We rent welding gear to small pipeline contractors, and they keep asking for an internal line-up clamp that moves by itself. It's the air-powered machine that sits inside the pipe, grips the last pipe and the next one, and holds both ends round and in line while the root pass is welded outside. The pipe is 1,016 to 1,067 mm outside diameter to API 5L. Set the first machines up for 1,016 x 18, where the bore runs from 975.4 to 984.6 mm. On each side of the joint I want at least 200 kN of total outward force at 12 bar, spread evenly round the pipe. Leave room for our copper backing, 20 mm thick, behind the joint. Once released, the gripping parts should stand 15 mm or more off the wall.

It should drive to the next joint, 12 m on, at 0.4 m/s or better, climb and hold on 20 degree slopes, and stop before it runs out of the pipe. The compressors on site give 12 to 13.8 bar, so it can refill at each open end, with relief at 15.5 bar and anything that stores air to ASME VIII. If the air, the power or the crew's control of it fails, it must not let go of the pipe or roll away, and the crew must be able to free it from the open end and pull it out with our reach rod, which takes a 20 mm pin.

It lives outdoors, from -20 to 50 °C. Keep it under 3.4 m and 1,200 kg, hanging within 5 degrees of level from one hook. We'd build about 30 a year and I'd like each to cost us around €45,000. Our customers repair things in a site workshop with a welder and hand tools, so wearing parts should be ones they can buy and swap.

**Design reasoning**

Three load cases rule this machine: rounding the pipe, climbing 20 degrees, and holding there with the supply gone. I plan on 982 kg, but a rough tally by groups gives 1,051 kg, so I use the heavier figure for loads. On the slope it pulls back with 1,051 x 9.81 x sin 20 = 3.5 kN.

**Getting 200 kN out of 12 bar**

I want 24 shoes on each side of the joint, which puts one every 128 mm round the bore. One radial air cylinder per shoe would be the simplest layout. Each would need 200 / 24 = 8.3 kN, so a 94 mm bore and about 105 mm outside. Side by side, 24 of them need a radius of 24 x 105 / 6.28 = 401 mm at their inner ends. The released shoes must stay inside 472 mm, and the 71 mm between is too little for cylinder and shoe.

So each row gets one large cylinder on the pipe's axis, and its piston drives 24 toggle links. The bore is 304.8 mm. At 12 bar, less 1 bar of return air, it gives 80.6 kN. The links are 150 mm long and stand nearly radial when the shoes meet the wall, which multiplies the force by height over lean:

- smallest bore: 80.6 x 144.2 / 41.3 = 281 kN
- nominal bore: about 365 kN
- largest bore: about 630 kN

An 80 mm piston stroke moves the shoes from 927 to 986.3 mm across. The piston meets the housing while the links still lean 10 mm, so they can't pass dead centre.

At that stop, on 13.8 bar, a link carries 93.7 / 24 x 150 / 10 = 59 kN. Links, toggle disc and pins are therefore 42CrMo4. The 20 mm pins see 94 MPa in double shear. Both link eyes have bought self-lubricating bushes that a site workshop can press out. The 40 mm plungers are C45, hardened and chromed, in bronze bushes 78 mm long, because the leaning links also push them sideways with up to 3.9 kN each.

The shoes are C45 with a hardened crown, and each comes off outward with one M16 screw. Rollers at both ends meet an oval pipe first and roll as it is rounded. The front row's shoes sit on 7075 carriers that reach under the joint and leave 26 mm to the wall for the copper. The rear row has plain 12 mm spacers.

**The head as a casting**

The two rows are mirror halves on a 10 mm centre plate. Each half has a guide ring for the plungers and a housing for the cylinder. Milling a housing from solid would start from a disc 776 mm across and 142 mm high, about half a tonne of iron. At 60 a year and this cost aim, sand casting wins: grey iron for the housings, A356 for the rings. Only seats, faces and holes are then machined. Dies would never pay back at this number.

When a row presses, 94 kN tries to part housing and ring. The twelve M12 screws alone would see 7.8 kN each, and twelve M24 ties back them up. The ties are tubes with an 11 mm bore. The toggles fill the head, so air and two cables pass through the ties.

The pistons are 6061 aluminium. Barrels are honed cylinder tube with laser-cut flanges and caps welded on.

**Traction, which the weight doesn't give**

The head is so heavy that the centre of mass lies about 30 mm behind the support wheels, while the drive wheels are 761 mm behind them. On the level only 4 % of the weight, 0.4 kN, reaches the drive wheels. At a friction of 0.6 they need nearly 6 kN. I could add ballast at the tail, but the mass limit forbids it. Instead an arm presses a fifth wheel against the top of the pipe. Its 100 mm cylinder gives 9.42 kN at 208 mm from the pivot, so 9.42 x 208 / 318 = 6.2 kN at the wheel, almost straight above the drive wheels.

Air is on board anyway, so the drives are air motors, which can stall without harm. Each 1.1 kW motor gives 3.5 N m at 3,000 rpm. A 15:1 gearbox and two chain stages make 55.4:1, and with 10 % loss that is 175 N m at a 190 mm wheel. The slope asks for 3.53 kN x 0.095 m / 2 = 168 N m, before rolling resistance. The motor slows when it needs more, up to 260 N m at the start. A larger gearbox straight on the axle would save the chains, but standard sprockets, chains and flange bearings suit the price and the site workshop. The jackshaft and motor slide in slots, moved by tension screws, so wear can be taken up.

**Holding on**

Two 100 mm cylinders push polyurethane pads against the side walls: 2 x 9.4 x 0.6 = 11 kN against 3.5. They have their own 4.3 litre bottle behind a check valve and go on by themselves when the control line falls below 6 bar. A solenoid valve feeds that line only while a travel button is held, so losing the radio signal should set them too, which is to be tested. With 5.1 bar left they still hold 4.8 kN. Two guide rods per pad keep the braking force off the piston rod.

Each clamp cylinder has a holding valve screwed into its cap, and the rows' valves stay where they were last switched. A burst hose or flat battery therefore leaves the pipe gripped. To free it, the crew plugs a hose onto a coupling in the nose. While the tank has air for the rows' return, that opens the rows and brakes without battery or radio, and the reach rod pulls on the nose lug.

**Frame, tank and nose**

The frame is 40 x 40 x 4 mm S235 tube with laser-cut S355 plates, all welded: no tooling, and repairable on site. The nose is a cage of six bent tubes, with guide plates that lead it into the next pipe.

The tank holds about 265 litres. At 15.5 bar ASME VIII asks for 3.5 mm of shell and 5.3 mm of head. With thinning, plate tolerance and 1 mm for rust I use 6 and 8 mm. The plate must be P355NL1, a vessel plate as strong as the S355 that the model still lists. One clamping of both rows takes 2 x 5.8 litres at tank pressure, which costs about 0.6 bar.

The fill hose enters at the nose and passes through a tie to the tank. One filter, regulator and oiler feeds the valves. A 24 V battery, its charger and the radio receiver sit on the nose shelf. Rubber hoses carry most of the air, and thin plastic tubing serves the brakes, the arm and the rear row's signals. The motors' hoses hang in loops so that they follow the chain adjustment.

**Putting it together**

Nose, frame with tank, arm and cylinders are welded, tested and painted first. Each head half is built on its own: links and inner pins into the disc, then plungers from outside, outer pins and circlips, then housing, piston and cylinder. The halves close on the centre plate with the ties. Shoes follow, then frame and nose are screwed on. In service the wheel's chain is tensioned first, then the motor's, because moving the jackshaft changes both.

**Check against the brief**

- Force per side: met before friction, 281 kN in the tightest bore. Toggle friction is to be tested. An even spread isn't shown yet: one disc moves all 24 shoes equally far, but each shoe's share of the force has to be measured.
- Copper backing: met, 26 mm of room.
- Released shoes: met. They stand 24 mm off the smallest bore when centred and about 21 mm at the top, since the wheels lift the machine there. The guide plates run closer, at about 7 mm.
- Speed: met on the level by calculation, 0.54 m/s at 175 N m. On 20 degrees rolling resistance uses up the small margin in torque, so the speed there is to be tested.
- Climbing 20 degrees: nose first it needs a tyre friction of about 0.41, to be tested in a wet pipe. In reverse I expect only about 16 degrees at 0.6. Missed. The arm's cylinder must grow to 125 mm, which presses the wheel with 6.2 x 1.25² = 9.7 kN. It is too thick and too long for the present place, so the brakes' bottle below it and one of its pins must move; the strength of the arm and its bearings and the added rolling resistance have to be worked out.
- Holding on 20 degrees: met at a friction of 0.6 only while the bottle stays tight, with 4.8 kN at 5.1 bar. With the bottle that low it needs a friction of 0.44, which is to be tested in a wet pipe. If the bottle leaks, the machine can roll. Missed. Springs must press the pads on and air hold them off; their force has to be worked out for a wet wall, and they cost mass and room. At 6 bar a 100 mm cylinder lifts only 4.4 kN of spring, so the cylinders must grow too if the wall gives less friction than 3.53 / (2 x 4.4) = 0.40.
- 12 m on stored air: to be tested. I have no consumption figure for the motors, and a steep trip may need a refill before clamping.
- Stopping before the end: two distance switches side by side, 700 mm ahead of the head's middle, stop the machine as soon as either loses the wall, then allow only a creep. Stopping distance is to be tested. The last millimetres are set by eye. A third switch, 155 mm ahead of the support wheels, ends all forward travel before they leave the pipe. At the creep's 50 mm/s that leaves it 3 seconds, but at full speed only 0.3, so the front switch has its twin in case it misses the end. In reverse nothing stops the machine at an open end behind it. Missed. It needs another switch behind the drive wheels, and an input for it on the receiver board.
- Failure and recovery: the valve layout provides for both while the tank has air, but they are to be tested: how long the trapped air holds, whether the rows draw back with the tank empty, and the pull on the reach rod, which also has to turn the motors through their gearing. The rows' return air and the air to lift the sprung pads both come from the tank, so with the tank empty the crew may not get the machine free. Missed. The release hose must supply them too; where its air joins the regulators' feed, and what keeps it from running off into the empty tank, have to be worked out.
- Length: met, about 3,040 mm of the 3,400 allowed.
- Mass: met as drawn on either figure, 982 or 1,051 kg against 1,200. The heavier leaves 149 kg for the changes still open, whose mass has to be worked out. The first machine is to be weighed.
- Hanging: within 2 degrees from the first lifting hole by the estimated centre of mass, 8 mm behind it. 5 degrees allows 30 mm; to be checked when the first machine is weighed.
- Relief and stored air: relief at 15.5 bar and the tank's thickness are met. The tank's plate and the brakes' bottle still need certificates to ASME VIII, and radiographs and a 23 bar water test of the tank follow.
- -20 to 50 °C: to be tested, mainly seals and valves. The tank plate needs a certificate of toughness at -20 °C.
- 1,067 mm pipe: the drive axles have their second holes, but the taller spacers and carriers, pads and support wheels are still to be detailed.
- Reach rod: the lug's hole is 21 mm, because one of 20 mm would leave a full-size pin no play. The fit is to be tested with the crew's rod.
- Wearing parts: chains, bearings, seals, brake pads and link bushes are bought items. Treads are cast onto their hubs, so a worn wheel is swapped with its hub, and shoes and bronze bushes have to be stocked as our own spares. Changing the pressed bushes with hand tools is to be tested.
- 30 a year: met without dies.
- €45,000: not costed. A priced parts list has to settle it before release. Sand castings, laser-cut weldments and catalogue cylinders, chains and bearings serve it.

I haven't yet put the larger arm cylinder, brake springs, extra release air and rear switch into the model that follows. All four hold up its release, the springs first, because people could be hurt without them.

design.py (build123d, millimetres) builds the pieces and their assembly, and ends with product, the parts list, where each made piece names the folder of its shop programs. Its other words: bodies: what moves as one, the first standing still; joins: how the copies of a body hold; joints: a tree, each at 0 in the pose drawn; stops: copies that meet at the end of a range; loops: pins that close a linkage; couples: gears, screws, belts and cables; cables: drawn only; order: each copy with the way it comes from, and how far; show: about six seconds of the product at work; stands: false if it is held, hung or bolted down; yearly: how many are made in a year; spec: the ratings, loads, sizes and flows of such a product; drives: what moves each axis. Part 1 of 4:

FILE: design.py
"""Self-propelled pneumatic internal line-up clamp for 1016 to 1067 mm pipe, with the spacers, pads and wheels for 1016 x 18."""
import math
from functools import cache

from build123d import *


# X runs from nose to tank, zero between the shoe rows. Clock angles count from the top toward -Y.
PIPE_R, WIDE_PIPE_R = 490, 515.5  # 1016 x 18 and 1067 x 18
# For 1067 the drive axles move to their outer holes; support wheels, brake pads, shoe screws, and spacers and carriers with a tenon of their own are changed.
FRONT, REAR = -1, 1
NEAR, FAR = -1, 1

# Shoe rows and toggles. A bronze bush closes by 0.04 to 0.06 as it is pressed in, and chrome adds 0.03 to a shank; the plays allow for both.
SHOES = 24
SHOE_PITCH = 360 / SHOES
SHOE_ANGLES = [SHOE_PITCH * (k + 0.5) for k in range(SHOES)]
ROW = 70
LINK_L, LINK_W, LINK_T = 150, 38, 15
LINK_SLOT = LINK_T + 0.7
PIN_D, PIN_PLAY, INNER_PIN_L, INNER_PIN_EDGE, PIN_HEAD_D, PIN_HEAD_T = 20, 0.04, 31.8, 1.8, 25, 2
PIN_PROUD = 0.15  # the inner pins lie end to end in a ring, and stand out of their seats so that the retainer clamps them
EYE_BUSH_D, EYE_BUSH_BORE, EYE_BUSH_PRESS = 23, 20.04, 0.05  # wrapped bushes to ISO 3547
CLIP_GROOVE_D, CLIP_GROOVE_W, CLIP_T, CLIP_LAND = 19, 1.3, 1.2, 1.6  # DIN 471
PIN_PRESS = 0.03  # honed P7 holes grip the rollers' pins
DISC_PIN_R = 130
LEAN, LEAN_OUT, LEAN_IN = 33, 10, 90  # the links' lean along X: in the nominal bore, at the outer stop, retracted
PIN_R = DISC_PIN_R + math.sqrt(LINK_L**2 - LEAN**2)
PLUNGER_D, PLUNGER_PLAY, FORK_FLATS = 40, 0.18, 30
TENON_D, TENON_FLATS = 30, 24
PLUNGER_TAIL, FORK_FLAT_TOP, FORK_SLOT_TOP, PLUNGER_SEAT, TENON_H = 21, 24, 28, 159.5, 16.5
SEAT_R = PIN_R + PLUNGER_SEAT
BUSH_D, BUSH_L, BUSH_PRESS, BUSH_IN_R, WIPER_H = 48, 78, 0.08, 306, 4
GREASE_GROOVE = (PLUNGER_D / 2 + 1.5, 31, 47)  # root radius, from, to
SPACER_T, TENON_WINDOW = 12, (TENON_D + 1, TENON_FLATS + 0.3, 6.5)
SHOE_L, SHOE_W, SHOE_H, SHOE_CROWN_R = 94, 44, 42, 350  # a round pipe bears on the crown; an oval one meets a roller first, and rolls over it as it is rounded
SHOE_SLOT_W, SHOE_SLOT_H, SHOE_BORE_D, SHOE_SCREW_Z = TENON_FLATS + 0.2, 5, 26, 25
SHOE_NICK_Y, SHOE_NICK_W, SHOE_NICK_Z, SHOE_BEVEL = 17, 3, 39, 4
ROLLER_D, ROLLER_W, ROLLER_Y, ROLLER_Z, ROLLER_BORE = 26, 18, 33, 27.8, 12.1
ROLLER_PIN_D, ROLLER_PIN_L = 12, 40
ROLLER_SLOT_W, ROLLER_SLOT_Y, ROLLER_SLOT_Z, ROLLER_SLOT_R = 18.6, 16.5, 13, 5.5
AXIS_Z = (SEAT_R + SPACER_T + ROLLER_Z) * math.cos(math.pi / SHOES) + ROLLER_Y * math.sin(math.pi / SHOES) + ROLLER_D / 2  # the lowest rollers touch the floor
CARRIER_BACK, CARRIER_NECK, CARRIER_PAD_W, CARRIER_PAD_L, CARRIER_SKEW, CARRIER_H = 26, 82, 48, 104, 8, 28
CARRIER_POCKET_D, CARRIER_POCKET_Y, CARRIER_POCKET_Z, CARRIER_HOLE_D = 32, 26, 22, 9

# Head; Z of its round pieces runs outward from the centre plate
CENTRE_T, CENTRE_R, WINDOW_D, WINDOW_R = 10, 389, 160, 175
CENTRE_SEAT_R, CENTRE_SEAT_CUT = 340, 0.5  # the rim is faced for the rings
RING_R, RING_BORE_R, RING_T, RING_DRAFT = 390, 343, 97.5, 1
RING_Z = CENTRE_T / 2 - CENTRE_SEAT_CUT
REGISTER_R, REGISTER_H, REGISTER_PLAY = 346, 5, 0.1
DOWEL_D, DOWEL_L, DOWEL_DEPTH, DOWEL_SLOT_RUN = 12, 50, 21, 2  # one dowel sits in a hole, the other in a radial slot
SCREW_R, SCREW_COUNT = 366, 12
TIE_R, TIE_COUNT, TIE_D, TIE_BORE, TIE_L, TIE_THREAD = 300, 12, 24, 11, 286, 40  # the bores carry air and two cables through the head
FLANGE_R, FLANGE_T, HOUSING_Z = 388, 16, RING_Z + RING_T
FLANGE_Z = HOUSING_Z + FLANGE_T
TIE_BODY_D, TIE_GAP = 32, 0.2  # the nuts bend each iron flange by this gap, which clamps the rings; the ties' shoulders take the rest
TIE_SHOULDER_Z = TIE_L / 2 - (HOUSING_Z - REGISTER_H - TIE_GAP)
BELL_H, BELL_WALL, BELL_TOP_R, BELL_FOOT_R = 128, 30, 213, 250
BELL_OUTSIDE = [(BELL_FOOT_R, FLANGE_T), (BELL_FOOT_R, FLANGE_T + 2.5), (233, 31), (BELL_TOP_R + 1, 93), (BELL_TOP_R, BELL_H - 6), (BELL_TOP_R - 6, BELL_H)]
BELL_INSIDE = [(198, BELL_H - BELL_WALL), (216, 24), (258, -REGISTER_H)]
BELL_ROUNDS = [(BELL_OUTSIDE[2], 40), (BELL_OUTSIDE[3], 100), (BELL_INSIDE[0], 10), (BELL_INSIDE[1], 30)]
BELL_PORT_ANGLE, BELL_PORT_Z, BELL_PORT_R, AIRWAY_D = 68, 111, 125, 10
CYL_Z = HOUSING_Z + BELL_H
BORE_D, BARREL_D, BARREL_WALL, BARREL_L = 304.8, 324, 10, 137  # cold-drawn cylinder tube to EN 10305-1, honed to 12 inch
BARREL_LEAD, BARREL_LEAD_ANGLE, HONED_L = 3.5, 30, BARREL_L - 8
PILOT_D, PILOT_H = BORE_D - 0.2, 9
FACE_SEAL_R, FACE_SEAL_W, FACE_SEAL_H = 157.25, 4.4, 2.7
CYL_FLANGE_R, CYL_FLANGE_T, CYL_SCREW_R = 202, 20, 185
CAP_R, CAP_T, CAP_FLAT, DECK_SCREW_Y = 176, 25, 165, 30
CAP_Z = CYL_Z + BARREL_L
GLAND_D, GLAND_L, GLAND_COLLAR_D, GLAND_COLLAR_T, GLAND_PRESS = 80, 38, 94, 6, 0.06
ROD_D, ROD_PLAY, ROD_SEAT_D, ROD_THREAD_D, ROD_THREAD_L = 65, 0.15, 52, 50, 17
ROD_BORE_D, ROD_BORE_L, ROD_BUSH_D, ROD_BUSH_L, ROD_BUSH_PRESS = 32, 138, 36, 40, 0.08
ROD_BUSH_BORE = 30.4  # gland and piston guide the rod; this bush has room for the centre shaft's offset, and bears only under a side load
DISC_R, DISC_T, DISC_SLOT_R, DISC_SLOT_H, RETAINER_T, RETAINER_SCREW_R = 147, 45, 110, 31, 8, 72
DISC_Z = ROW + LEAN - PIN_D / 2 + PIN_PROUD
RETAINER_Z = DISC_Z - PIN_PROUD - RETAINER_T
PISTON_D, PISTON_T, PISTON_WEB, PISTON_RECESS_D = BORE_D - 0.6, 48, 30, 96
PISTON_GROOVE_R, PISTON_GROOVE_W, PISTON_GROOVES = 146.6, 7.9, (8, 30)
BAND_T, BAND_W, BAND_Z, BAND_PLAY = 1.5, 5.6, 19, 0.2
BAND_R = (BORE_D - BAND_PLAY) / 2 - BAND_T
RELIEF_R, RELIEF_H = 140, 1
PISTON_Z = CYL_Z + PILOT_H + LEAN - LEAN_OUT
ROD_Z = DISC_Z - ROD_THREAD_L + 0.5
ROD_SHOULDERS = (DISC_Z + DISC_T - ROD_Z, PISTON_Z - ROD_Z)
ROD_L = ROD_SHOULDERS[1] + PISTON_WEB + ROD_THREAD_L - 0.5
ROD_SEAL_Z, ROD_SEAL_R = ROD_SHOULDERS[1] + 14, 23.6
SHAFT_D, SHAFT_BORE, SHAFT_L, SHAFT_PLAY, SHAFT_VENT_Z = 30, 16, 370, 0.16, -20
HUB_D, HUB_FLANGE_D, HUB_FLANGE_T, HUB_L, HUB_SCREW_R, HUB_SET_Z = 50, 92, 12, 30, 36, 21
FRAME_RING_BORE_R, FRAME_RING_T = 325, 10
FRAME_X = FLANGE_Z + FRAME_RING_T

CENTRE_DEPTH = 4  # for the lathe's tailstock

# Pipe threads to ISO 228: diameter, pitch
G14, G38, G12, G34, G2 = (13.16, 1.337), (16.66, 1.337), (20.96, 1.814), (26.44, 1.814), (59.61, 2.309)

# Nose
RIB_ANGLES = [30 + 60 * k for k in range(6)]
RIB_D, RIB_WALL, RIB_R, RIB_BEND_R, RIB_STRAIGHT = 30, 3, 352, 310, 330
RIB_BEND_X = -FRAME_X - RIB_STRAIGHT
NOSE_X = RIB_BEND_X - RIB_BEND_R
NOSE_HUB_AF, NOSE_HUB_L = 60, 44
LUG_L, LUG_W, LUG_H, LUG_SLOT_W, LUG_SLOT_L, LUG_HOLE_D, LUG_HOLE_X = 68, 38, 68, 14, 52, 21, 26
HOOP_X, HOOP_D, HOOP_WALL, HOOP_L = -410, 28, 3, 335
HOOP_R = RIB_R * math.cos(math.radians(30))
BRACE_D, BRACE_WALL, BRACE_L, BRACE_BEND, BRACE_COPE_D = 25, 2.5, 186, 32, 30.5
BRACE_R = RIB_R - RIB_BEND_R * (1 - math.sin(math.radians(BRACE_BEND)))
BRACE_X = RIB_BEND_X - RIB_BEND_R * math.cos(math.radians(BRACE_BEND))
FIN_T, FIN_L, FIN_H, FIN_TOP_L, FIN_HOLES, FIN_HOLE_H = 8, 262, 56, 125, (-28, -100), 29
GUIDE_OUTLINE = [(-2.5, 6), (8, 111), (-48, 111), (-250, 10), (-250, 6)]
GUIDE_SLOT_L, GUIDE_SLOT_H, GUIDE_HOLE_AT = 31, 31, (-66, 84)
SHELF_T, SHELF_FRONT_X, SHELF_BACK_X = 4, -740, -566
SHELF_Z = RIB_D / 2 + SHELF_T
TAB_T, TAB_W, TAB_L, TAB_HOLE_X, TAB_HOLE_Y, TAB_R = 8, 50, 58, 45, 14, 150
HAND_VALVE_ANGLE, FILL_VALVE_ANGLE = 63, 120
DECK_T, DECK_W, FRONT_DECK_L, ISLAND_SCREW_Y = 8, 100, 124, 32
CASE_AT, CHARGER_AT, BATTERY_AT = (-642, -186), (-642, -72), (-652, 112)
BOX_SCREW_X = 40
SENSOR_AT, TWIN_AT, COUPLING_AT, HANGER_SCREW_X = (-700, 11), (-700, -31), (-670, 40), 15  # under the shelf
WHEEL_SENSOR_X, SENSOR_TAB_L, SENSOR_TAB_W, SENSOR_TAB_Z = 185, 85, 34, -335  # the third sensor, ahead of the support wheels

# Frame, of 40 x 40 x 4 tube
TUBE, TUBE_WALL, TUBE_CORNER = 40, 4, 5
REAR_X, REAR_T, REAR_R, REAR_BORE_R = 1200, 12, 386, 306
RAIL_L = REAR_X - FRAME_X
SIDE_Y, SIDE_Z, TOP_Y, TOP_Z = 322, 155, 125, 315
CROSS_XS, TOP_TIE_X = (870, 1085), 565
END_BAR_L, CROSS_L, POST_L, TOP_TIE_L = 2 * SIDE_Z - TUBE, 2 * SIDE_Y - TUBE, TOP_Z - SIDE_Z - TUBE, 2 * TOP_Y - TUBE
LIFT_T, LIFT_TOP, LIFT_HOLES, LIFT_HOLE_Z = 15, 372, (362, 426, 490), 342
BULKHEAD_X, BULKHEAD_T, BULKHEAD_BORE_R, BULKHEAD_HOLE_Y, BULKHEAD_HOLE_Z = 620, 12, 285, 186, -288
HORN_FOOT_Y, HORN_TOP_Y, HORN_TOP_Z = 228, 290, -80
REAR_DECK_L, REAR_DECK_Y = CROSS_XS[1] - CROSS_XS[0] + 10, 203
DECK_X, DECK_Z = sum(CROSS_XS) / 2, SIDE_Z + TUBE / 2

# Tank
# At 15.5 bar ASME VIII asks 5.3 of the heads and 3.5 of the shell; spinning takes 0.8, the plate's tolerance 0.3 and rust 1. The seams are radiographed, and the tank is tested with water at 23 bar.
TANK_R, TANK_WALL, SHELL_WALL, SHELL_X, SHELL_L = 305, 8, 6, 1245, 770
CROWN_R, KNUCKLE_R, SKIRT_L = 600, 60, 20  # torispherical heads
CROWN_ANGLE = math.asin((TANK_R - TANK_WALL - KNUCKLE_R) / (CROWN_R - KNUCKLE_R))
CROWN_H = CROWN_R - (CROWN_R - KNUCKLE_R) * math.cos(CROWN_ANGLE)
BOSS_D, BOSS_L, BOSS_HOLE_D, BOSS_OUT, DRAIN_X = 42, 28, 42.4, 16, 300
SIGHT_BOSS_D, SIGHT_HOLE_D = 78, 78.4  # a G2 sight hole in each head, to inspect the inside
BOSS_XS = (SHELL_X - SKIRT_L - CROWN_H - TANK_WALL - BOSS_OUT, SHELL_X + SHELL_L + SKIRT_L + CROWN_H + TANK_WALL + BOSS_OUT)
GUSSET_T, GUSSET_L, GUSSET_H, GUSSET_TOP_L = 10, 365, 78, 150

# Brakes
BRAKE_X, BRAKE_Z, BRAKE_TRAVEL = 540, -52, (-19, 31)
BRAKE_PLATE_W, BRAKE_PLATE_T, BRAKE_PLATE_TOP = 200, 20, 60
PAD_L, PAD_H, PAD_T, PAD_Y, PAD_SCREW_X = 148, 64, 56, 468, 35
HOLDER_L, HOLDER_T = 176, 20
HOLDER_Y = PAD_Y - PAD_T - HOLDER_T
GUIDE_X, GUIDE_D, GUIDE_L, GUIDE_PLAY, GUIDE_STUD_L = 72, 25, 132, 0.15, 19
GUIDE_BUSH_D, GUIDE_BUSH_L, GUIDE_BUSH_PRESS, GUIDE_COLLAR_D, GUIDE_COLLAR_T = 32, 45, 0.07, 38, 5
STAY_W, STAY_H, STAY_WALL, STAY_Z = 50, 25, 5, -28
STAY_L = BRAKE_X - BRAKE_PLATE_W / 2 - FRAME_X
CYL_BORE, CYL_SQUARE, CYL_BARE_L, CYL_HOLES = 100, 110, 138, 89  # ISO 15552, for brakes and arm; a body is longer by its stroke
CYL_NOSE_D, CYL_NOSE_L, CYL_ROD_D, CYL_ROD_OUT = 55, 38, 25, 51
BOTTLE_X, BOTTLE_Y, BOTTLE_D, BOTTLE_L, BOTTLE_H, BOTTLE_FOOT_T, BOTTLE_SCREW_Y = 715, 20, 140, 330, 78, 6, 184  # the brakes' own air
BAR_W, BAR_T, BAR_Z = 60, 10, TUBE / 2 - SIDE_Z

# Pressure arm and idle wheels
BLOCK_H, BLOCK_HOLES = 36.5, 105  # UCP205
PIVOT_X, PIVOT_Z = 758, TOP_Z - TUBE / 2 - BLOCK_H
ARM_WHEEL, ARM_KNEE, ARM_TAIL, ARM_SPACER = (318, 134), (10, -165), (48, -226), (113, 72)  # the tail, cranked round the cross bar
ARM_CORNERS, ARM_LOBE_HOLE, ARM_SLOT_END = [(304, 172), (0, 58), (-70, -23), (-35, -79), (20, -60), (340, 153)], (-36, -50), (298, 126)
FORK_GAP, FORK_T = 70, 10
ARM_SHAFT_D, ARM_SHAFT_L, ARM_JOURNAL_L = 35, 296, 37
ANCHOR_X, ANCHOR_Z, ARM_TRAVEL = 425, 125, (-5, 65)
BRAKE_BODY_L, ARM_BODY_L = (CYL_BARE_L + end - start for start, end in (BRAKE_TRAVEL, ARM_TRAVEL))
EYE_D, EYE_W = 50, 25  # rod end to ISO 12240-4; 77 long on its lock nut, it makes the retracted cylinder 387 between the pins
ARM_CYL_WAY = Vector(PIVOT_X + ARM_TAIL[0] - ANCHOR_X, 0, PIVOT_Z + ARM_TAIL[1] - ANCHOR_Z)
SPACER_D, AXLE_D, AXLE_HOLE_D, AXLE_HEAD_T, AXLE_THREAD_L = 30, 20, 20.2, 7, 30
AXLE_L = FORK_GAP + 2 * FORK_T + AXLE_THREAD_L - 2
IDLER_D, IDLER_W, TOP_TYRE_D, SUPPORT_TYRE_D = 84, 54, 116, 130
BALL_OD, BALL_W = 47, 14  # 6204
BALL_SEAT_R = (BALL_OD - 0.02) / 2  # N7
TYRE_BOND = 0.06  # between a tread and its primed hub
IDLER_SLEEVE_L = IDLER_W - 2 * BALL_W
END_SLEEVE_L = (FORK_GAP - IDLER_W) / 2
WHEEL_ANGLE = 150
SUPPORT_AT, SUPPORT_SPACER_AT = (340, PIPE_R - SUPPORT_TYRE_D / 2), (250, 350)
BRIDGE_X, BRIDGE_R = 515, 382

# Travel drive: (x, radius) in the wheel's plane, and t outward along the axles
DRIVE_TYRE_D, DRIVE_HUB_D, DRIVE_TYRE_W, DRIVE_HUB_L = 190, 140, 56, 64
DRIVE_AT, JACK_AT, MOTOR_AT = (1101, PIPE_R - DRIVE_TYRE_D / 2), (728, 360), (1009, 160)
WIDE_DRIVE_R = WIDE_PIPE_R - DRIVE_TYRE_D / 2  # a second place for the drive axle, at the same distance from the jackshaft
WIDE_DRIVE_AT = (JACK_AT[0] + math.sqrt(math.dist(JACK_AT, DRIVE_AT) ** 2 - (WIDE_DRIVE_R - JACK_AT[1]) ** 2), WIDE_DRIVE_R)
DRIVE_PLATE_T, INNER_PLATE_T0, MOTOR_PLATE_T0, SHAFT_WAY_R = 12, -46, 62, 21
MOTOR_T = MOTOR_PLATE_T0 + DRIVE_PLATE_T
DRIVE_D, DRIVE_PLAY, DRIVE_SHAFT_T0, DRIVE_SHAFT_L = 25, 0.02, -86, 200
KEY_W, KEY_H, KEYWAY_DEPTH, HUB_KEYWAY = 8, 7, 4, 15.8  # DIN 6885
KEY_L, JACK_KEY_L, KEY_T0 = 90, 56, -30  # one keyseat serves both shafts; the long sleeve holds the shorter key at its outer end
SPROCKET_L = 28
CHAIN_08B, CHAIN_12B = (12.7, 8.51, 7.2, 17, 11.8), (19.05, 12.07, 11.1, 22.7, 16.1)  # ISO 606: pitch, roller, tooth width, width over the pins, plate height
MOTOR_TEETH, JACK_TEETH, PINION_TEETH, WHEEL_TEETH = 13, 26, 13, 24
SECOND_T0 = DRIVE_HUB_L / 2
FIRST_T0 = SECOND_T0 - SPROCKET_L
INSERT_GAP, FLANGE_HOLES, FLANGE_HOLE_D, FLANGE_FOOT, FLANGE_EAR_R = 2, 99, 16, 13, 15.5  # UCFL205
SHORT_SLEEVE_L = MOTOR_T + INSERT_GAP - SECOND_T0 - SPROCKET_L
LONG_SLEEVE_L = FIRST_T0 - INNER_PLATE_T0 + INSERT_GAP
MOTOR_PILOT_D, MOTOR_SCREW_R, MOTOR_FLANGE_R = 70, 50, 60

# Chain take-up: the jackshaft slides toward the nose to tension the wheel's chain, and then the motor slides to tension its own
JACK_SLIDE, JACK_TRAVEL = 180, (-2, 18)  # its way in the wheel's plane, and its travel
MOTOR_SLIDE, MOTOR_TRAVEL = -45, (-15, 15)
JACK_SLOT_W, JACK_SLOT_R, JACK_SLOT_SPARE, MOTOR_SLOT_W = 18, 4, 3, 12
SLOT_NUT_SQUARE, SLOT_NUT_FOOT, SLOT_NUT_NECK_W, SLOT_NUT_NECK_H = 25, 3, JACK_SLOT_W - 0.5, DRIVE_PLATE_T - 1
CLAMP_RING_D, CLAMP_RING_BORE = 128, 34
TENSION_D, TENSION_L, TENSION_H, TENSION_GAP = 8, 70, 10, 25  # the screw, its height over the plate, and how far it stands out of its post
TENSION_POST_D, TENSION_POST_H, TENSION_POST_FLATS = 24, 20, 17
TENSION_STUD_D, TENSION_STUD_L, TENSION_THREAD_L, TENSION_HOLE_D = 12, 30, 22, 13

# Receiver
CASE_L, CASE_W, CASE_H, CASE_WALL, LID_H = 142, 108, 32, 3, 7
BOARD_L, BOARD_W, BOARD_T, BOARD_Z, BOARD_HOLES = 108, 84, 1.6, 11, (98, 74)
TERMINAL_X, TERMINAL_YS, AERIAL_PAD_X = 36, (-27, -10, 7, 27), -46

UP = (Align.CENTER, Align.CENTER, Align.MIN)
CUT = Mode.SUBTRACT
PLUS_X, MINUS_X, PLUS_Y, MINUS_Y, PLUS_Z, MINUS_Z = (1, 0, 0), (-1, 0, 0), (0, 1, 0), (0, -1, 0), (0, 0, 1), (0, 0, -1)


# ---------------------------------------------------------------- features
def polar(r, degrees):
    return r * math.cos(math.radians(degrees)), r * math.sin(math.radians(degrees))


def shifted(at, r, degrees):
    return tuple(a + b for a, b in zip(at, polar(r, degrees)))


def circle_of(r, count, start=0):
    return [polar(r, start + 360 * k / count) for k in range(count)]


def corners(length, width):
    return [(a * length / 2, b * width / 2) for a in (-1, 1) for b in (-1, 1)]


def boss(start, along, d, length, mode=Mode.ADD):
    with Locations(Plane(start, z_dir=along)):
        Cylinder(d / 2, length, align=UP, mode=mode)


def bore(start, along, d, length):
    boss(start, along, d, length, CUT)


def blind_holes(starts, along, d, length, drill_d, drill_l, point=140):
    """A tapped or reamed length, and the drilled hole with its point beyond it."""
    tip = drill_d / 2 / math.tan(math.radians(point / 2))
    with BuildPart(mode=Mode.PRIVATE) as tool:
        turned([(0, 0), (d / 2, 0), *([(d / 2, length), (drill_d / 2, length)] if d > drill_d else []), (drill_d / 2, drill_l), (0, drill_l + tip)])
    with Locations(*[Plane(start, z_dir=along) for start in starts]):
        add(tool.part, mode=CUT)


def centre_hole(z, along):
    with Locations(Plane((0, 0, z), z_dir=along)):
        Cone(CENTRE_DEPTH * math.tan(math.pi / 6), 0, CENTRE_DEPTH, align=UP, mode=CUT)


def block(xs, ys, zs, mode=Mode.ADD):
    with Locations((sum(xs) / 2, sum(ys) / 2, sum(zs) / 2)):
        Box(abs(xs[1] - xs[0]), abs(ys[1] - ys[0]), abs(zs[1] - zs[0]), mode=mode)


def hexagon(start, along, flats, length):
    with BuildSketch(Plane(start, z_dir=along)) as sketch:
        RegularPolygon(flats / 2, 6, major_radius=False)
    extrude(sketch.sketch, length)


def turned(profile, mode=Mode.ADD, rounds=()):
    """Revolves a closed outline of (radius, z) about Z; rounds are (corner, radius)."""
    with BuildSketch(Plane.XZ) as sketch:
        Polygon(*anticlockwise(profile), align=None)
        for corner, radius in rounds:
            fillet(sketch.vertices().sort_by_distance((*corner, 0))[0], radius)
    revolve(sketch.sketch, Axis.Z, mode=mode)


def anticlockwise(points):
    area = sum(a[0] * b[1] - a[1] * b[0] for a, b in zip(points, [*points[1:], points[0]]))
    return points if area > 0 else points[::-1]


def outline(points, radius=0):
    with BuildSketch() as sketch:
        Polygon(*anticlockwise(points), align=None)
        if radius:
            fillet(sketch.vertices(), radius)
    return sketch.sketch


def wrap(a, ra, b, rb):
    """What a belt round two circles encloses."""
    way = math.degrees(math.atan2(b[1] - a[1], b[0] - a[0]))
    turn = math.degrees(math.acos((ra - rb) / math.dist(a, b)))
    on = lambda c, r, angle: Vector(*c) + Vector(*polar(r, way + angle))
    with BuildSketch() as sketch:
        with BuildLine():
            ThreePointArc(on(a, ra, turn), on(a, ra, 180), on(a, ra, -turn))
            Line(on(a, ra, -turn), on(b, rb, -turn))
            ThreePointArc(on(b, rb, -turn), on(b, rb, 0), on(b, rb, turn))
            Line(on(b, rb, turn), on(a, ra, turn))
        make_face()
    return sketch.sketch


def holes(places, d):
    with Locations(*places):
        Circle(d / 2, mode=CUT)


def slots(places, d, degrees, travel):
    """The room that a round of diameter d needs to slide from each place."""
    with Locations(*[shifted(at, sum(travel) / 2, degrees) for at in places]):
        SlotCenterToCenter(travel[1] - travel[0], d, rotation=degrees, mode=CUT)


def sleeve_profile(d, bore_d, length, edge=0.5):
    r, ri = d / 2, bore_d / 2
    return [(ri + edge, 0), (r - edge, 0), (r, edge), (r, length - edge), (r - edge, length), (ri + edge, length), (ri, length - edge), (ri, edge)]


def make_sleeve(d, bore_d, length, edge=0.5):
    with BuildPart() as part:
        turned(sleeve_profile(d, bore_d, length, edge))
    return part.part


# ---------------------------------------------------------------- head
CENTRE_FIXINGS = circle_of(TIE_R + 15, TIE_COUNT, 15)  # to screw the plate down by while it is faced


def centre_plate_sketch():
    with BuildSketch() as sketch:
        Circle(CENTRE_R)
        holes([(0, 0)], HUB_D)
        holes(circle_of(HUB_SCREW_R, 4, 45), 8)
        holes(circle_of(WINDOW_R, 6), WINDOW_D)
        holes(circle_of(TIE_R, TIE_COUNT), TIE_BODY_D + 2)
        holes(circle_of(SCREW_R, 2), DOWEL_D)
        holes(CENTRE_FIXINGS, 8)
    return sketch.sketch


@cache
def make_centre_plate():
    with BuildPart() as part:
        extrude(centre_plate_sketch(), CENTRE_T)
        with BuildSketch(Plane.XY, Plane.XY.offset(CENTRE_T - CENTRE_SEAT_CUT)):
            Circle(CENTRE_R)
            holes([(0, 0)], 2 * CENTRE_SEAT_R)
        extrude(amount=CENTRE_SEAT_CUT, mode=CUT)
    return part.part


HUB_SPIGOT_R = (HUB_D - 0.04) / 2
HUB_OUTSIDE = [(HUB_SPIGOT_R - 1, 1 - CENTRE_T), (HUB_SPIGOT_R, 2 - CENTRE_T), (HUB_SPIGOT_R, 0), (HUB_FLANGE_D / 2 - 1, 0), (HUB_FLANGE_D / 2, 1), (HUB_FLANGE_D / 2, HUB_FLANGE_T - 1),
               (HUB_FLANGE_D / 2 - 1, HUB_FLANGE_T), (HUB_D / 2, HUB_FLANGE_T), (HUB_D / 2, HUB_L - 1), (HUB_D / 2 - 1, HUB_L)]
HUB_BORE_R = (SHAFT_D - SHAFT_PLAY + 0.05) / 2
HUB_INSIDE = [(HUB_BORE_R + 1, 1 - CENTRE_T), (HUB_BORE_R, 2 - CENTRE_T), (HUB_BORE_R, HUB_L - 1), (HUB_BORE_R + 1, HUB_L)]


@cache
def make_shaft_hub():
    with BuildPart() as part:
        turned(HUB_OUTSIDE + HUB_INSIDE[::-1])
        for x, y in circle_of(HUB_SCREW_R, 4, 45):
            bore((x, y, 0), PLUS_Z, 9, HUB_FLANGE_T)
        bore((0, 0, HUB_SET_Z), PLUS_X, 8, HUB_D)
    return part.part


@cache
def make_centre_shaft():
    with BuildPart() as part:
        turned(sleeve_profile(SHAFT_D - SHAFT_PLAY, SHAFT_BORE, SHAFT_L, 1))
        bore((0, 0, SHAFT_L / 2 + SHAFT_VENT_Z), PLUS_X, 6, SHAFT_D)  # vents both hollow rods
    return part.part


@cache
def make_guide_ring():
    with BuildPart() as part:
        mid, step = RING_T / 2, RING_T - REGISTER_H - 1
        turned([(RING_BORE_R + RING_DRAFT, 0), (RING_R - RING_DRAFT, 0), (RING_R, mid), (RING_R - RING_DRAFT, RING_T), (REGISTER_R + 1, RING_T), (REGISTER_R, RING_T - 1),
                (REGISTER_R, step), (RING_BORE_R + RING_DRAFT * (step - mid) / mid, step), (RING_BORE_R, mid)])
        with PolarLocations(BUSH_IN_R, SHOES, SHOE_PITCH / 2), Locations(Pos(0, 0, ROW - RING_Z) * Rot(0, 90, 0)):
            Cylinder(BUSH_D / 2, 2 * BUSH_L, align=UP, mode=CUT)
        blind_holes([(x, y, RING_T) for x, y in circle_of(SCREW_R, SCREW_COUNT, 15)], MINUS_Z, 12, 28, 10.2, 34)
        blind_holes([(SCREW_R, 0)], PLUS_Z, DOWEL_D, DOWEL_DEPTH, DOWEL_D, DOWEL_DEPTH)
        with BuildSketch(), Locations((-SCREW_R, 0)):
            SlotCenterToCenter(DOWEL_SLOT_RUN, DOWEL_D)
        extrude(amount=DOWEL_DEPTH + 0.5, mode=CUT)
    return part.part


@cache
def make_plunger_bush():
    """Its groove is packed with MoS2 grease, which the wiper keeps in."""
    with BuildPart() as part:
        turned(sleeve_profile(BUSH_D + BUSH_PRESS, PLUNGER_D, BUSH_L, 1))
        bore((0, 0, GREASE_GROOVE[1]), PLUS_Z, 2 * GREASE_GROOVE[0], GREASE_GROOVE[2] - GREASE_GROOVE[1])
    return part.part


PLUNGER_TOP = PLUNGER_SEAT + TENON_H


def plunger_outside(r):
    return [(TENON_D / 2 - 1, PLUNGER_TOP), (TENON_D / 2, PLUNGER_TOP - 1), (TENON_D / 2, PLUNGER_SEAT), (r - 0.5, PLUNGER_SEAT), (r, PLUNGER_SEAT - 0.5), (r, 1 - PLUNGER_TAIL), (r - 1, -PLUNGER_TAIL)]


@cache
def make_plunger():
    r = (PLUNGER_D - PLUNGER_PLAY) / 2
    with BuildPart() as part:
        turned([(0, PLUNGER_TOP), *plunger_outside(r), (0, -PLUNGER_TAIL)])
        for side in (-1, 1):
            for flats, zs in ((FORK_FLATS, (-PLUNGER_TAIL, FORK_FLAT_TOP)), (TENON_FLATS, (PLUNGER_SEAT, PLUNGER_TOP))):
                block((-r, r), (side * flats / 2, side * PLUNGER_D), zs, CUT)
        with BuildSketch(Plane.YZ):
            with Locations((0, FORK_SLOT_TOP - 40)):
                SlotOverall(80, LINK_SLOT, rotation=90)
        extrude(amount=PLUNGER_D, both=True, mode=CUT)
        bore((0, -r, 0), PLUS_Y, PIN_D, PLUNGER_D)
        blind_holes([(0, 0, PLUNGER_TOP)], MINUS_Z, 16, 29, 14, 36)
    return part.part


@cache
def make_toggle_link():
    with BuildPart() as part:
        with BuildSketch():
            SlotCenterPoint((LINK_L / 2, 0), (0, 0), LINK_W)
            holes([(0, 0), (LINK_L, 0)], EYE_BUSH_D)
        extrude(amount=LINK_T)
    return part.part


CLIP_Z = FORK_FLATS + 0.1
OUTER_PIN_L = CLIP_Z + CLIP_GROOVE_W + CLIP_LAND


def outer_pin_outside(stock=0):
    r, head = (PIN_D - PIN_PLAY) / 2 + stock, PIN_HEAD_D / 2
    return [(r - 0.6, OUTER_PIN_L), (r, OUTER_PIN_L - 0.6), (r, 0), (head, 0), (head, 0.5 - PIN_HEAD_T), (head - 0.5, -PIN_HEAD_T)]


@cache
def make_outer_link_pin():
    """Slides in by hand between two forks; its head is thin, to pass the next plunger."""
    with BuildPart() as part:
        turned([(0, OUTER_PIN_L), *outer_pin_outside(), (0, -PIN_HEAD_T)])
        with BuildSketch(Plane.XY.offset(CLIP_Z)):
            Circle(PIN_D)
            holes([(0, 0)], CLIP_GROOVE_D)
        extrude(amount=CLIP_GROOVE_W, mode=CUT)
    return part.part


def inner_pin_outside(stock=0):
    r, edge = (PIN_D - PIN_PLAY) / 2 + stock, INNER_PIN_EDGE + stock
    return [(r - edge, INNER_PIN_L), (r, INNER_PIN_L - edge), (r, edge), (r - edge, 0)]


@cache
def make_inner_link_pin():
    """Ground to run in the link's bush; its chamfers clear the next pins in the ring."""
    with BuildPart() as part:
        turned([(0, INNER_PIN_L), *inner_pin_outside(), (0, 0)])
    return part.part


def link_slots(inner_r, width):
    with BuildSketch() as sketch:
        with PolarLocations(inner_r + 30, SHOES, SHOE_PITCH / 2):
            SlotCenterToCenter(60, width)
    return sketch.sketch


DISC_OUTSIDE = [(DISC_R - 1, 0), (DISC_R, 1), (DISC_R, DISC_T - 1), (DISC_R - 1, DISC_T)]
DISC_INSIDE = [(ROD_SEAT_D / 2 + 1, 0), (ROD_SEAT_D / 2, 1), (ROD_SEAT_D / 2, DISC_T - 1), (ROD_SEAT_D / 2 + 1, DISC_T)]


@cache
def make_toggle_disc():
    with BuildPart() as seat:  # one of the 24 straight, round-bottomed seats of the link pins
        with BuildSketch(Plane.XZ):
            with Locations((DISC_PIN_R, -PIN_PROUD)):
                SlotCenterToCenter(PIN_D, PIN_D, rotation=90)
        extrude(amount=INNER_PIN_L, both=True)
        extrude(outline([(0, 0), polar(2 * DISC_R, -SHOE_PITCH / 2), polar(2 * DISC_R, SHOE_PITCH / 2)]), DISC_T, both=True, mode=Mode.INTERSECT)
    with BuildPart() as part:
        turned(DISC_OUTSIDE + DISC_INSIDE[::-1])
        extrude(link_slots(DISC_SLOT_R, LINK_SLOT), DISC_SLOT_H, mode=CUT)
        with PolarLocations(0, SHOES, SHOE_PITCH / 2):
            add(seat.part, mode=CUT)
        blind_holes(circle_of(RETAINER_SCREW_R, 6), PLUS_Z, 10, 20, 8.5, DISC_T)
    return part.part


@cache
def make_pin_retainer():
    with BuildPart() as part:
        with BuildSketch():
            Circle(DISC_R - 1)
            add(link_slots(DISC_SLOT_R + 2, LINK_T + 1), mode=CUT)
            holes([(0, 0)], 84)
            holes(circle_of(RETAINER_SCREW_R, 6), 11)
        extrude(amount=RETAINER_T)
    return part.part


def rod_outside(grooves=True):
    r, seat, thread = (ROD_D - ROD_PLAY) / 2, ROD_SEAT_D / 2 - 0.04, ROD_THREAD_D / 2
    a, b = ROD_THREAD_L, ROD_L - ROD_THREAD_L
    cut = lambda z0, z1, top, root: [(top, z0), (root, z0), (root, z1), (top, z1)] if grooves else []
    return [(thread - 1.2, 0), (thread, 1.2), *cut(a - 3, a, thread, thread - 1.2)[:3], *([] if grooves else [(thread, a)]), (seat - 0.4, a), (seat, a + 0.4),
            (seat, ROD_SHOULDERS[0]), (r - 1, ROD_SHOULDERS[0]), (r, ROD_SHOULDERS[0] + 1), (r, ROD_SHOULDERS[1] - 2), (r - 1, ROD_SHOULDERS[1]), (seat, ROD_SHOULDERS[1]),
            *cut(ROD_SEAL_Z - 2, ROD_SEAL_Z + 2, seat, ROD_SEAL_R), (seat, b - 0.4), (seat - 0.4, b), *([] if grooves else [(thread, b)]), *cut(b, b + 3, thread, thread - 1.2)[1:],
            (thread, ROD_L - 1.2), (thread - 1.2, ROD_L)]


ROD_INSIDE = [(ROD_BUSH_D / 2 + 0.5, 0), (ROD_BUSH_D / 2, 0.5), (ROD_BUSH_D / 2, ROD_BUSH_L), (ROD_BORE_D / 2, ROD_BUSH_L)]


@cache
def make_piston_rod():
    with BuildPart() as part:
        turned(rod_outside() + [(0, ROD_L), (0, ROD_BORE_L), (ROD_BORE_D / 2, ROD_BORE_L)] + ROD_INSIDE[::-1])
    return part.part


@cache
def make_rod_bush():
    return make_sleeve(ROD_BUSH_D + ROD_BUSH_PRESS, ROD_BUSH_BORE, ROD_BUSH_L)


GLAND_GROOVE = (ROD_D / 2 + 4.2, GLAND_L - 17, GLAND_L - 11.1)  # root radius, from, to
GLAND_OUTSIDE = [(GLAND_D / 2 - 0.6, 0), ((GLAND_D + GLAND_PRESS) / 2, 1.5), ((GLAND_D + GLAND_PRESS) / 2, GLAND_L - GLAND_COLLAR_T), (GLAND_COLLAR_D / 2, GLAND_L - GLAND_COLLAR_T),
                 (GLAND_COLLAR_D / 2, GLAND_L - 0.5), (GLAND_COLLAR_D / 2 - 0.5, GLAND_L)]
GLAND_INSIDE = [(ROD_D / 2 + 0.8, 0), (ROD_D / 2, 1.5), (ROD_D / 2, GLAND_L - 1), (ROD_D / 2 + 0.5, GLAND_L)]


@cache
def make_rod_gland():
    with BuildPart() as part:
        turned(GLAND_OUTSIDE + GLAND_INSIDE[::-1])
        bore((0, 0, GLAND_GROOVE[1]), PLUS_Z, 2 * GLAND_GROOVE[0], GLAND_GROOVE[2] - GLAND_GROOVE[1])
    return part.part


@cache
def make_piston():
    r, ri = PISTON_D / 2, ROD_SEAT_D / 2
    cuts = sorted([*[(z, PISTON_GROOVE_W, PISTON_GROOVE_R) for z in PISTON_GROOVES], (BAND_Z, BAND_W, BAND_R)])
    grooves = [p for z, width, root in cuts for p in ((r, z - width / 2), (root, z - width / 2), (root, z + width / 2), (r, z + width / 2))]
    with BuildPart() as part:
        turned([(ri + 1, 0), (r - 1, 0), (r, 1), *grooves, (r, PISTON_T - 11), (r - 1, PISTON_T - 11), (r - 1, PISTON_T), (RELIEF_R, PISTON_T),
                (RELIEF_R, PISTON_T - RELIEF_H), (PISTON_RECESS_D / 2, PISTON_T - RELIEF_H), (PISTON_RECESS_D / 2, PISTON_WEB), (ri, PISTON_WEB), (ri, 1)])
    return part.part


GLAND_SEAT_Z = BELL_H + PILOT_H - GLAND_COLLAR_T - RELIEF_H


@cache
def make_head_housing():
    top, groove = BELL_H + PILOT_H, (FACE_SEAL_R + FACE_SEAL_W / 2, FACE_SEAL_R - FACE_SEAL_W / 2)
    with BuildPart() as part:
        turned([(REGISTER_R - REGISTER_PLAY, -REGISTER_H), (REGISTER_R - REGISTER_PLAY, 0), (FLANGE_R, 0), (FLANGE_R - 0.5, FLANGE_T), *BELL_OUTSIDE,
                (groove[0], BELL_H), (groove[0], BELL_H - FACE_SEAL_H), (groove[1], BELL_H - FACE_SEAL_H), (groove[1], BELL_H),
                (PILOT_D / 2, BELL_H), (PILOT_D / 2, top - 1), (PILOT_D / 2 - 1, top), (RELIEF_R, top), (RELIEF_R, top - RELIEF_H),
                (GLAND_COLLAR_D / 2 + 1, top - RELIEF_H), (GLAND_COLLAR_D / 2 + 1, GLAND_SEAT_Z), (GLAND_D / 2, GLAND_SEAT_Z), (GLAND_D / 2, BELL_H - BELL_WALL), *BELL_INSIDE], rounds=BELL_ROUNDS)
        for places, d in ((circle_of(SCREW_R, SCREW_COUNT, 15), 13.5), (circle_of(TIE_R, TIE_COUNT), TIE_D + 1), (circle_of(CYL_SCREW_R, SCREW_COUNT, 15), 12)):
            with Locations(*[(x, y, FLANGE_T / 2 if d > 12 else BELL_H - BELL_WALL / 2) for x, y in places]):
                Cylinder(d / 2, BELL_WALL + 12, mode=CUT)
        inward = (*polar(-1, -BELL_PORT_ANGLE), 0)
        mouth = (*polar(BELL_TOP_R + 1, -BELL_PORT_ANGLE), BELL_PORT_Z)
        blind_holes([mouth], inward, G38[0], 15, 15.25, 19)
        blind_holes([mouth], inward, AIRWAY_D, 20, AIRWAY_D, BELL_TOP_R + 7 - BELL_PORT_R, 118)
        bore((*polar(BELL_PORT_R, -BELL_PORT_ANGLE), top), MINUS_Z, AIRWAY_D, top - BELL_PORT_Z)
    return part.part


BARREL_MOUTH_R = BORE_D / 2 + BARREL_LEAD * math.tan(math.radians(BARREL_LEAD_ANGLE))


@cache
def make_cylinder_barrel():
    """The mouth has a lead-in for the piston's seals. The hone stops short of the cap, where the piston is relieved."""
    r, drawn = BORE_D / 2, BARREL_D / 2 - BARREL_WALL
    with BuildPart() as part:
        turned([(BARREL_MOUTH_R, 0), (BARREL_D / 2, 0), (BARREL_D / 2, BARREL_L), (drawn, BARREL_L), (drawn, HONED_L), (r, HONED_L), (r, BARREL_LEAD)])
    return part.part


@cache
def make_cylinder_flange():
    with BuildPart() as part:
        with BuildSketch():
            Circle(CYL_FLANGE_R)
            holes([(0, 0)], BARREL_D + 0.4)  # over the size that each lot of tube measures
            holes(circle_of(CYL_SCREW_R, SCREW_COUNT, 15), 13.5)
        extrude(amount=CYL_FLANGE_T)
    return part.part


@cache
def make_cylinder_cap():
    with BuildPart() as part:
        with BuildSketch():
            Circle(CAP_R)
            with Locations((CAP_FLAT + CAP_R / 2, 0)):
                Rectangle(CAP_R, 2 * CAP_R, mode=CUT)
            holes([(0, 0)], G12[0])
        extrude(amount=CAP_T)
        blind_holes([(CAP_FLAT, y, CAP_T / 2) for y in (-DECK_SCREW_Y, DECK_SCREW_Y)], MINUS_X, 8, 15, 6.8, 20)
    return part.part


TIE_PORT_L = 14
TIE_END = [(TIE_D / 2 - 2, 0), (TIE_D / 2, 2), (TIE_D / 2, TIE_SHOULDER_Z), (TIE_BODY_D / 2 - 0.5, TIE_SHOULDER_Z), (TIE_BODY_D / 2, TIE_SHOULDER_Z + 0.5)]


@cache
def make_tie_tube():
    with BuildPart() as part:
        turned([*TIE_END, *[(r, TIE_L - z) for r, z in TIE_END[::-1]], (TIE_BORE / 2, TIE_L), (TIE_BORE / 2, 0)])
        for z, way in ((0, PLUS_Z), (TIE_L, MINUS_Z)):
            blind_holes([(0, 0, z)], way, G14[0], TIE_PORT_L, 11.8, TIE_PORT_L + 5)
    return part.part


# ---------------------------------------------------------------- shoes: X along the pipe, Z outward
def crown(radius, height):
    """Keeps what lies under an arc across the pipe."""
    with Locations((0, 0, height - radius)):
        Cylinder(radius, 4 * SHOE_L, rotation=(0, 90, 0), mode=Mode.INTERSECT)


@cache
def make_shoe():
    with BuildPart() as part:
        Box(SHOE_W, SHOE_L, SHOE_H + 1, align=UP)
        crown(SHOE_CROWN_R, SHOE_H)
        chamfer(part.edges().filter_by(GeomType.CIRCLE), SHOE_BEVEL)
        Box(SHOE_W, SHOE_SLOT_W, SHOE_SLOT_H, align=UP, mode=CUT)
        with BuildSketch(Plane.XY.offset(ROLLER_SLOT_Z)):
            with Locations((0, ROLLER_SLOT_Y + 20), (0, -ROLLER_SLOT_Y - 20)):
                RectangleRounded(ROLLER_SLOT_W, 40, ROLLER_SLOT_R)
        extrude(amount=SHOE_H, mode=CUT)
        with Locations((0, SHOE_NICK_Y, SHOE_NICK_Z)):
            Box(SHOE_W, SHOE_NICK_W, SHOE_H, align=UP, mode=CUT)
        bore((0, 0, 0), PLUS_Z, 17.5, SHOE_H)
        bore((0, 0, SHOE_SCREW_Z), PLUS_Z, SHOE_BORE_D, SHOE_H)
        for y in (-ROLLER_Y, ROLLER_Y):
            bore((-SHOE_W / 2, y, ROLLER_Z), PLUS_X, ROLLER_PIN_D - PIN_PRESS, SHOE_W)
    return part.part


@cache
def make_shoe_roller():
    return make_sleeve(ROLLER_D, ROLLER_BORE, ROLLER_W, 1)


@cache
def make_shoe_spacer():
    with BuildPart() as part:
        with BuildSketch():
            RectangleRounded(SHOE_W, SHOE_L, 2)
            RectangleRounded(*TENON_WINDOW, mode=CUT)
        extrude(amount=SPACER_T)
    return part.part


CARRIER_PAD_XS = (ROW - CARRIER_PAD_W / 2, ROW + CARRIER_PAD_W / 2)


def carrier_outline():
    (x0, x1), pad, base, neck, shoe = CARRIER_PAD_XS, CARRIER_PAD_L / 2, SHOE_L / 2, CARRIER_NECK / 2, SHOE_W / 2
    with BuildSketch() as sketch:
        Polygon((-CARRIER_BACK, -base), (shoe, -base), (shoe + 6, -neck), (x0, -neck), (x0, -pad - CARRIER_SKEW), (x1, CARRIER_SKEW - pad), (x1, pad + CARRIER_SKEW),
                (x0, pad - CARRIER_SKEW), (shoe + 6, pad - CARRIER_SKEW), (shoe, base), (-CARRIER_BACK, base), align=None)
        fillet([v for v in sketch.vertices() if shoe + 1 < v.X < x0 + 1 and abs(v.Y) < pad - CARRIER_SKEW + 0.1], 6.5)
    return sketch.sketch


@cache
def make_backing_carrier():
    with BuildPart() as part:
        extrude(carrier_outline(), CARRIER_H + 1)
        crown(SEAT_R + CARRIER_H, CARRIER_H)
        block((-SHOE_W, CARRIER_PAD_XS[0]), (-SHOE_L, SHOE_L), (SPACER_T, CARRIER_H + 1), CUT)
        with BuildSketch():
            RectangleRounded(*TENON_WINDOW)
        extrude(amount=SPACER_T, mode=CUT)
        for y in (-CARRIER_POCKET_Y, CARRIER_POCKET_Y):
            bore((ROW, y, CARRIER_POCKET_Z), PLUS_Z, CARRIER_POCKET_D, CARRIER_H)
            bore((ROW, y, 0), PLUS_Z, CARRIER_HOLE_D, CARRIER_H)
    return part.part

# ---------------------------------------------------------------- nose
@cache
def make_frame_ring():
    with BuildPart() as part:
        with BuildSketch():
            Circle(FLANGE_R)
            holes([(0, 0)], 2 * FRAME_RING_BORE_R)
            holes(circle_of(SCREW_R, SCREW_COUNT, 15), 13.5)
        extrude(amount=FRAME_RING_T)
    return part.part


RIB_TIP_L = RIB_R - RIB_BEND_R - NOSE_HUB_AF / 2


@cache
def make_nose_rib():
    with BuildPart() as part:
        with BuildLine() as path:
            run = Line((0, 0), (-RIB_STRAIGHT, 0))
            bend = JernArc(run @ 1, run % 1, RIB_BEND_R, 90)
            Line(bend @ 1, bend @ 1 + (bend % 1) * RIB_TIP_L)
        with BuildSketch(Plane.YZ):
            Circle(RIB_D / 2)
            holes([(0, 0)], RIB_D - 2 * RIB_WALL)
        sweep(path=path.wire())
    return part.part


@cache
def make_nose_hub():
    with BuildPart() as part:
        with BuildSketch():
            RegularPolygon(NOSE_HUB_AF / 2, 6, major_radius=False)
        extrude(amount=NOSE_HUB_L)
    return part.part


@cache
def make_nose_lug():
    """The clevis of the reach rod; its tip is at X = 0."""
    with BuildPart() as part:
        block((0, LUG_L), (-LUG_W / 2, LUG_W / 2), (-LUG_H / 2, LUG_H / 2))
        with BuildSketch():
            SlotOverall(2 * LUG_SLOT_L, LUG_SLOT_W)
        extrude(amount=LUG_H, both=True, mode=CUT)
        bore((LUG_HOLE_X, -LUG_W / 2, 0), PLUS_Y, LUG_HOLE_D, LUG_W)
    return part.part


def round_tube(d, wall, length):
    boss((-length / 2, 0, 0), PLUS_X, d, length)
    bore((-length / 2, 0, 0), PLUS_X, d - 2 * wall, length)


@cache
def make_hoop_bar():
    with BuildPart() as part:
        round_tube(HOOP_D, HOOP_WALL, HOOP_L)
        for side in (-1, 1):
            bore((side * RIB_R / 2, 0, -HOOP_D), PLUS_Z, RIB_D, 2 * HOOP_D)
    return part.part


def brace_cope(side):
    """Where the rib crosses the brace's axis, and its direction there. The brace's Y is the machine's -X."""
    rise, run = polar(1, BRACE_BEND)
    return Vector(side * BRACE_R / 2, 0, 0), Vector(side * rise / 2, -run, rise * math.cos(math.radians(30)))


@cache
def make_nose_brace():
    with BuildPart() as part:
        round_tube(BRACE_D, BRACE_WALL, BRACE_L)
        for side in (-1, 1):
            centre, along = brace_cope(side)
            bore(centre - along * 40, along, BRACE_COPE_D, 80)
    return part.part


@cache
def make_fin():
    with BuildPart() as part:
        with BuildSketch():
            add(outline([(0, 0), (0, FIN_H), (-FIN_TOP_L, FIN_H), (-FIN_L, 3), (-FIN_L, 0)]))
            holes([(x, FIN_HOLE_H) for x in FIN_HOLES], 10)
        extrude(amount=FIN_T)
    return part.part


@cache
def make_guide_plate():
    with BuildPart() as part:
        with BuildSketch():
            add(outline(GUIDE_OUTLINE, 2))
            with Locations(*[(x, GUIDE_SLOT_H) for x in FIN_HOLES]):
                SlotOverall(GUIDE_SLOT_L, 11, rotation=90, mode=CUT)
            holes([GUIDE_HOLE_AT], 8)
        extrude(amount=FIN_T)
    return part.part


BOX_SCREWS = [(x + dx, y) for x, y in (CASE_AT, CHARGER_AT, BATTERY_AT) for dx in (-BOX_SCREW_X, BOX_SCREW_X)]
HANGER_SCREWS = [(x + dx, y) for x, y in (SENSOR_AT, TWIN_AT, COUPLING_AT) for dx in (-HANGER_SCREW_X, HANGER_SCREW_X)]


@cache
def make_shelf():
    """Its curved edges lie on the two level ribs; X = 0 is its front edge."""
    length = SHELF_BACK_X - SHELF_FRONT_X
    edge = lambda x, side: (x, side * (RIB_R - RIB_BEND_R + 2 + math.sqrt(RIB_BEND_R**2 - (SHELF_FRONT_X + x - RIB_BEND_X) ** 2)))
    with BuildPart() as part:
        with BuildSketch():
            with BuildLine():
                ThreePointArc(edge(0, -1), edge(length / 2, -1), edge(length, -1))
                Line(edge(length, -1), edge(length, 1))
                ThreePointArc(edge(length, 1), edge(length / 2, 1), edge(0, 1))
                Line(edge(0, 1), edge(0, -1))
            make_face()
            holes([(x - SHELF_FRONT_X, y) for x, y in BOX_SCREWS + HANGER_SCREWS], 5.5)
        extrude(amount=SHELF_T)
    return part.part


@cache
def make_valve_tab():
    with BuildPart() as part:
        with BuildSketch():
            add(outline([(0, -TAB_W / 2), (TAB_L, -TAB_W / 2), (TAB_L, TAB_W / 2), (0, TAB_W / 2)], 3))
            holes([(TAB_HOLE_X, -TAB_HOLE_Y), (TAB_HOLE_X, TAB_HOLE_Y)], 6.6)
        extrude(amount=TAB_T)
    return part.part


FRONT_ISLAND_X = 76
FRONT_ISLAND_SCREWS = [(-38, -ISLAND_SCREW_Y), (38, ISLAND_SCREW_Y)]
REAR_ISLAND_SCREWS = [(76, ISLAND_SCREW_Y), (-54, -ISLAND_SCREW_Y)]


@cache
def make_front_deck():
    with BuildPart() as part:
        with BuildSketch():
            with Locations((FRONT_DECK_L / 2, 0)):
                RectangleRounded(FRONT_DECK_L, DECK_W, 6)
            holes([(CAP_T / 2, -DECK_SCREW_Y), (CAP_T / 2, DECK_SCREW_Y)], 9)
            holes([(FRONT_ISLAND_X + x, y) for x, y in FRONT_ISLAND_SCREWS], 6)
        extrude(amount=DECK_T)
    return part.part


# ---------------------------------------------------------------- frame
def square_tube(length):
    with BuildSketch(Plane.YZ) as sketch:
        RectangleRounded(TUBE, TUBE, TUBE_CORNER)
        RectangleRounded(TUBE - 2 * TUBE_WALL, TUBE - 2 * TUBE_WALL, TUBE_CORNER - TUBE_WALL, mode=CUT)
    extrude(sketch.sketch, length)


def make_bar(length):
    with BuildPart() as part:
        square_tube(length)
        bore((length / 2, 0, 0), MINUS_Z, 4, TUBE)
    return part.part


@cache
def make_side_rail():
    return make_bar(RAIL_L)


@cache
def make_end_bar():
    return make_bar(END_BAR_L)


@cache
def make_cross_bar():
    return make_bar(CROSS_L)


@cache
def make_post():
    return make_bar(POST_L)


@cache
def make_top_tie():
    return make_bar(TOP_TIE_L)


BLOCK_BOLT_XS = (PIVOT_X - BLOCK_HOLES / 2, PIVOT_X + BLOCK_HOLES / 2)
RAIL_HOLE_D, RAIL_SLEEVE_R, RAIL_SLEEVE_BORE = 18, 8.95, 11  # sleeves keep the bolts from crushing the tube
RAIL_SLEEVE_OUTSIDE = [(RAIL_SLEEVE_R - 0.5, 0), (RAIL_SLEEVE_R, 0.5), (RAIL_SLEEVE_R, TUBE - 0.5), (RAIL_SLEEVE_R - 0.5, TUBE)]


@cache
def make_top_rail():
    with BuildPart() as part:
        square_tube(RAIL_L)
        for x in BLOCK_BOLT_XS:
            bore((x - FRAME_X, 0, -TUBE), PLUS_Z, RAIL_HOLE_D, 2 * TUBE)
    return part.part


@cache
def make_rail_sleeve():
    with BuildPart() as part:
        turned([(0, 0), *RAIL_SLEEVE_OUTSIDE, (0, TUBE)])
        bore((0, 0, 0), PLUS_Z, RAIL_SLEEVE_BORE, TUBE)
    return part.part


@cache
def make_rear_ring():
    with BuildPart() as part:
        with BuildSketch():
            Circle(REAR_R)
            holes([(0, 0)], 2 * REAR_BORE_R)
        extrude(amount=REAR_T)
    return part.part


@cache
def make_lifting_plate():
    """Three holes for the shackle, and an ear below for the arm's cylinder. X and Y are the machine's x and height."""
    end, low = TOP_TIE_X - TUBE / 2, TOP_Z - TUBE / 2
    with BuildPart() as part:
        with BuildSketch() as sketch:
            add(outline([(FRAME_X, FRAME_RING_BORE_R + 3), (FRAME_X + 90, FRAME_RING_BORE_R + 3), (FRAME_X + 130, low), (ANCHOR_X - 90, low), (ANCHOR_X - 30, CAP_R + 9),
                         (ANCHOR_X - 22, ANCHOR_Z - 22), (ANCHOR_X + 22, ANCHOR_Z - 22), (ANCHOR_X + 22, ANCHOR_Z + 56), (ANCHOR_X + 80, low), (end, low), (end, LIFT_TOP), (FRAME_X, LIFT_TOP)]))
            fillet([v for v in sketch.vertices() if FRAME_X + 1 < v.X and (v.X < end - 1 or v.Y > low + 1)], 14)
            holes([(x, LIFT_HOLE_Z) for x in LIFT_HOLES], 20)
            holes([(ANCHOR_X, ANCHOR_Z)], AXLE_HOLE_D)
        extrude(amount=LIFT_T)
    return part.part
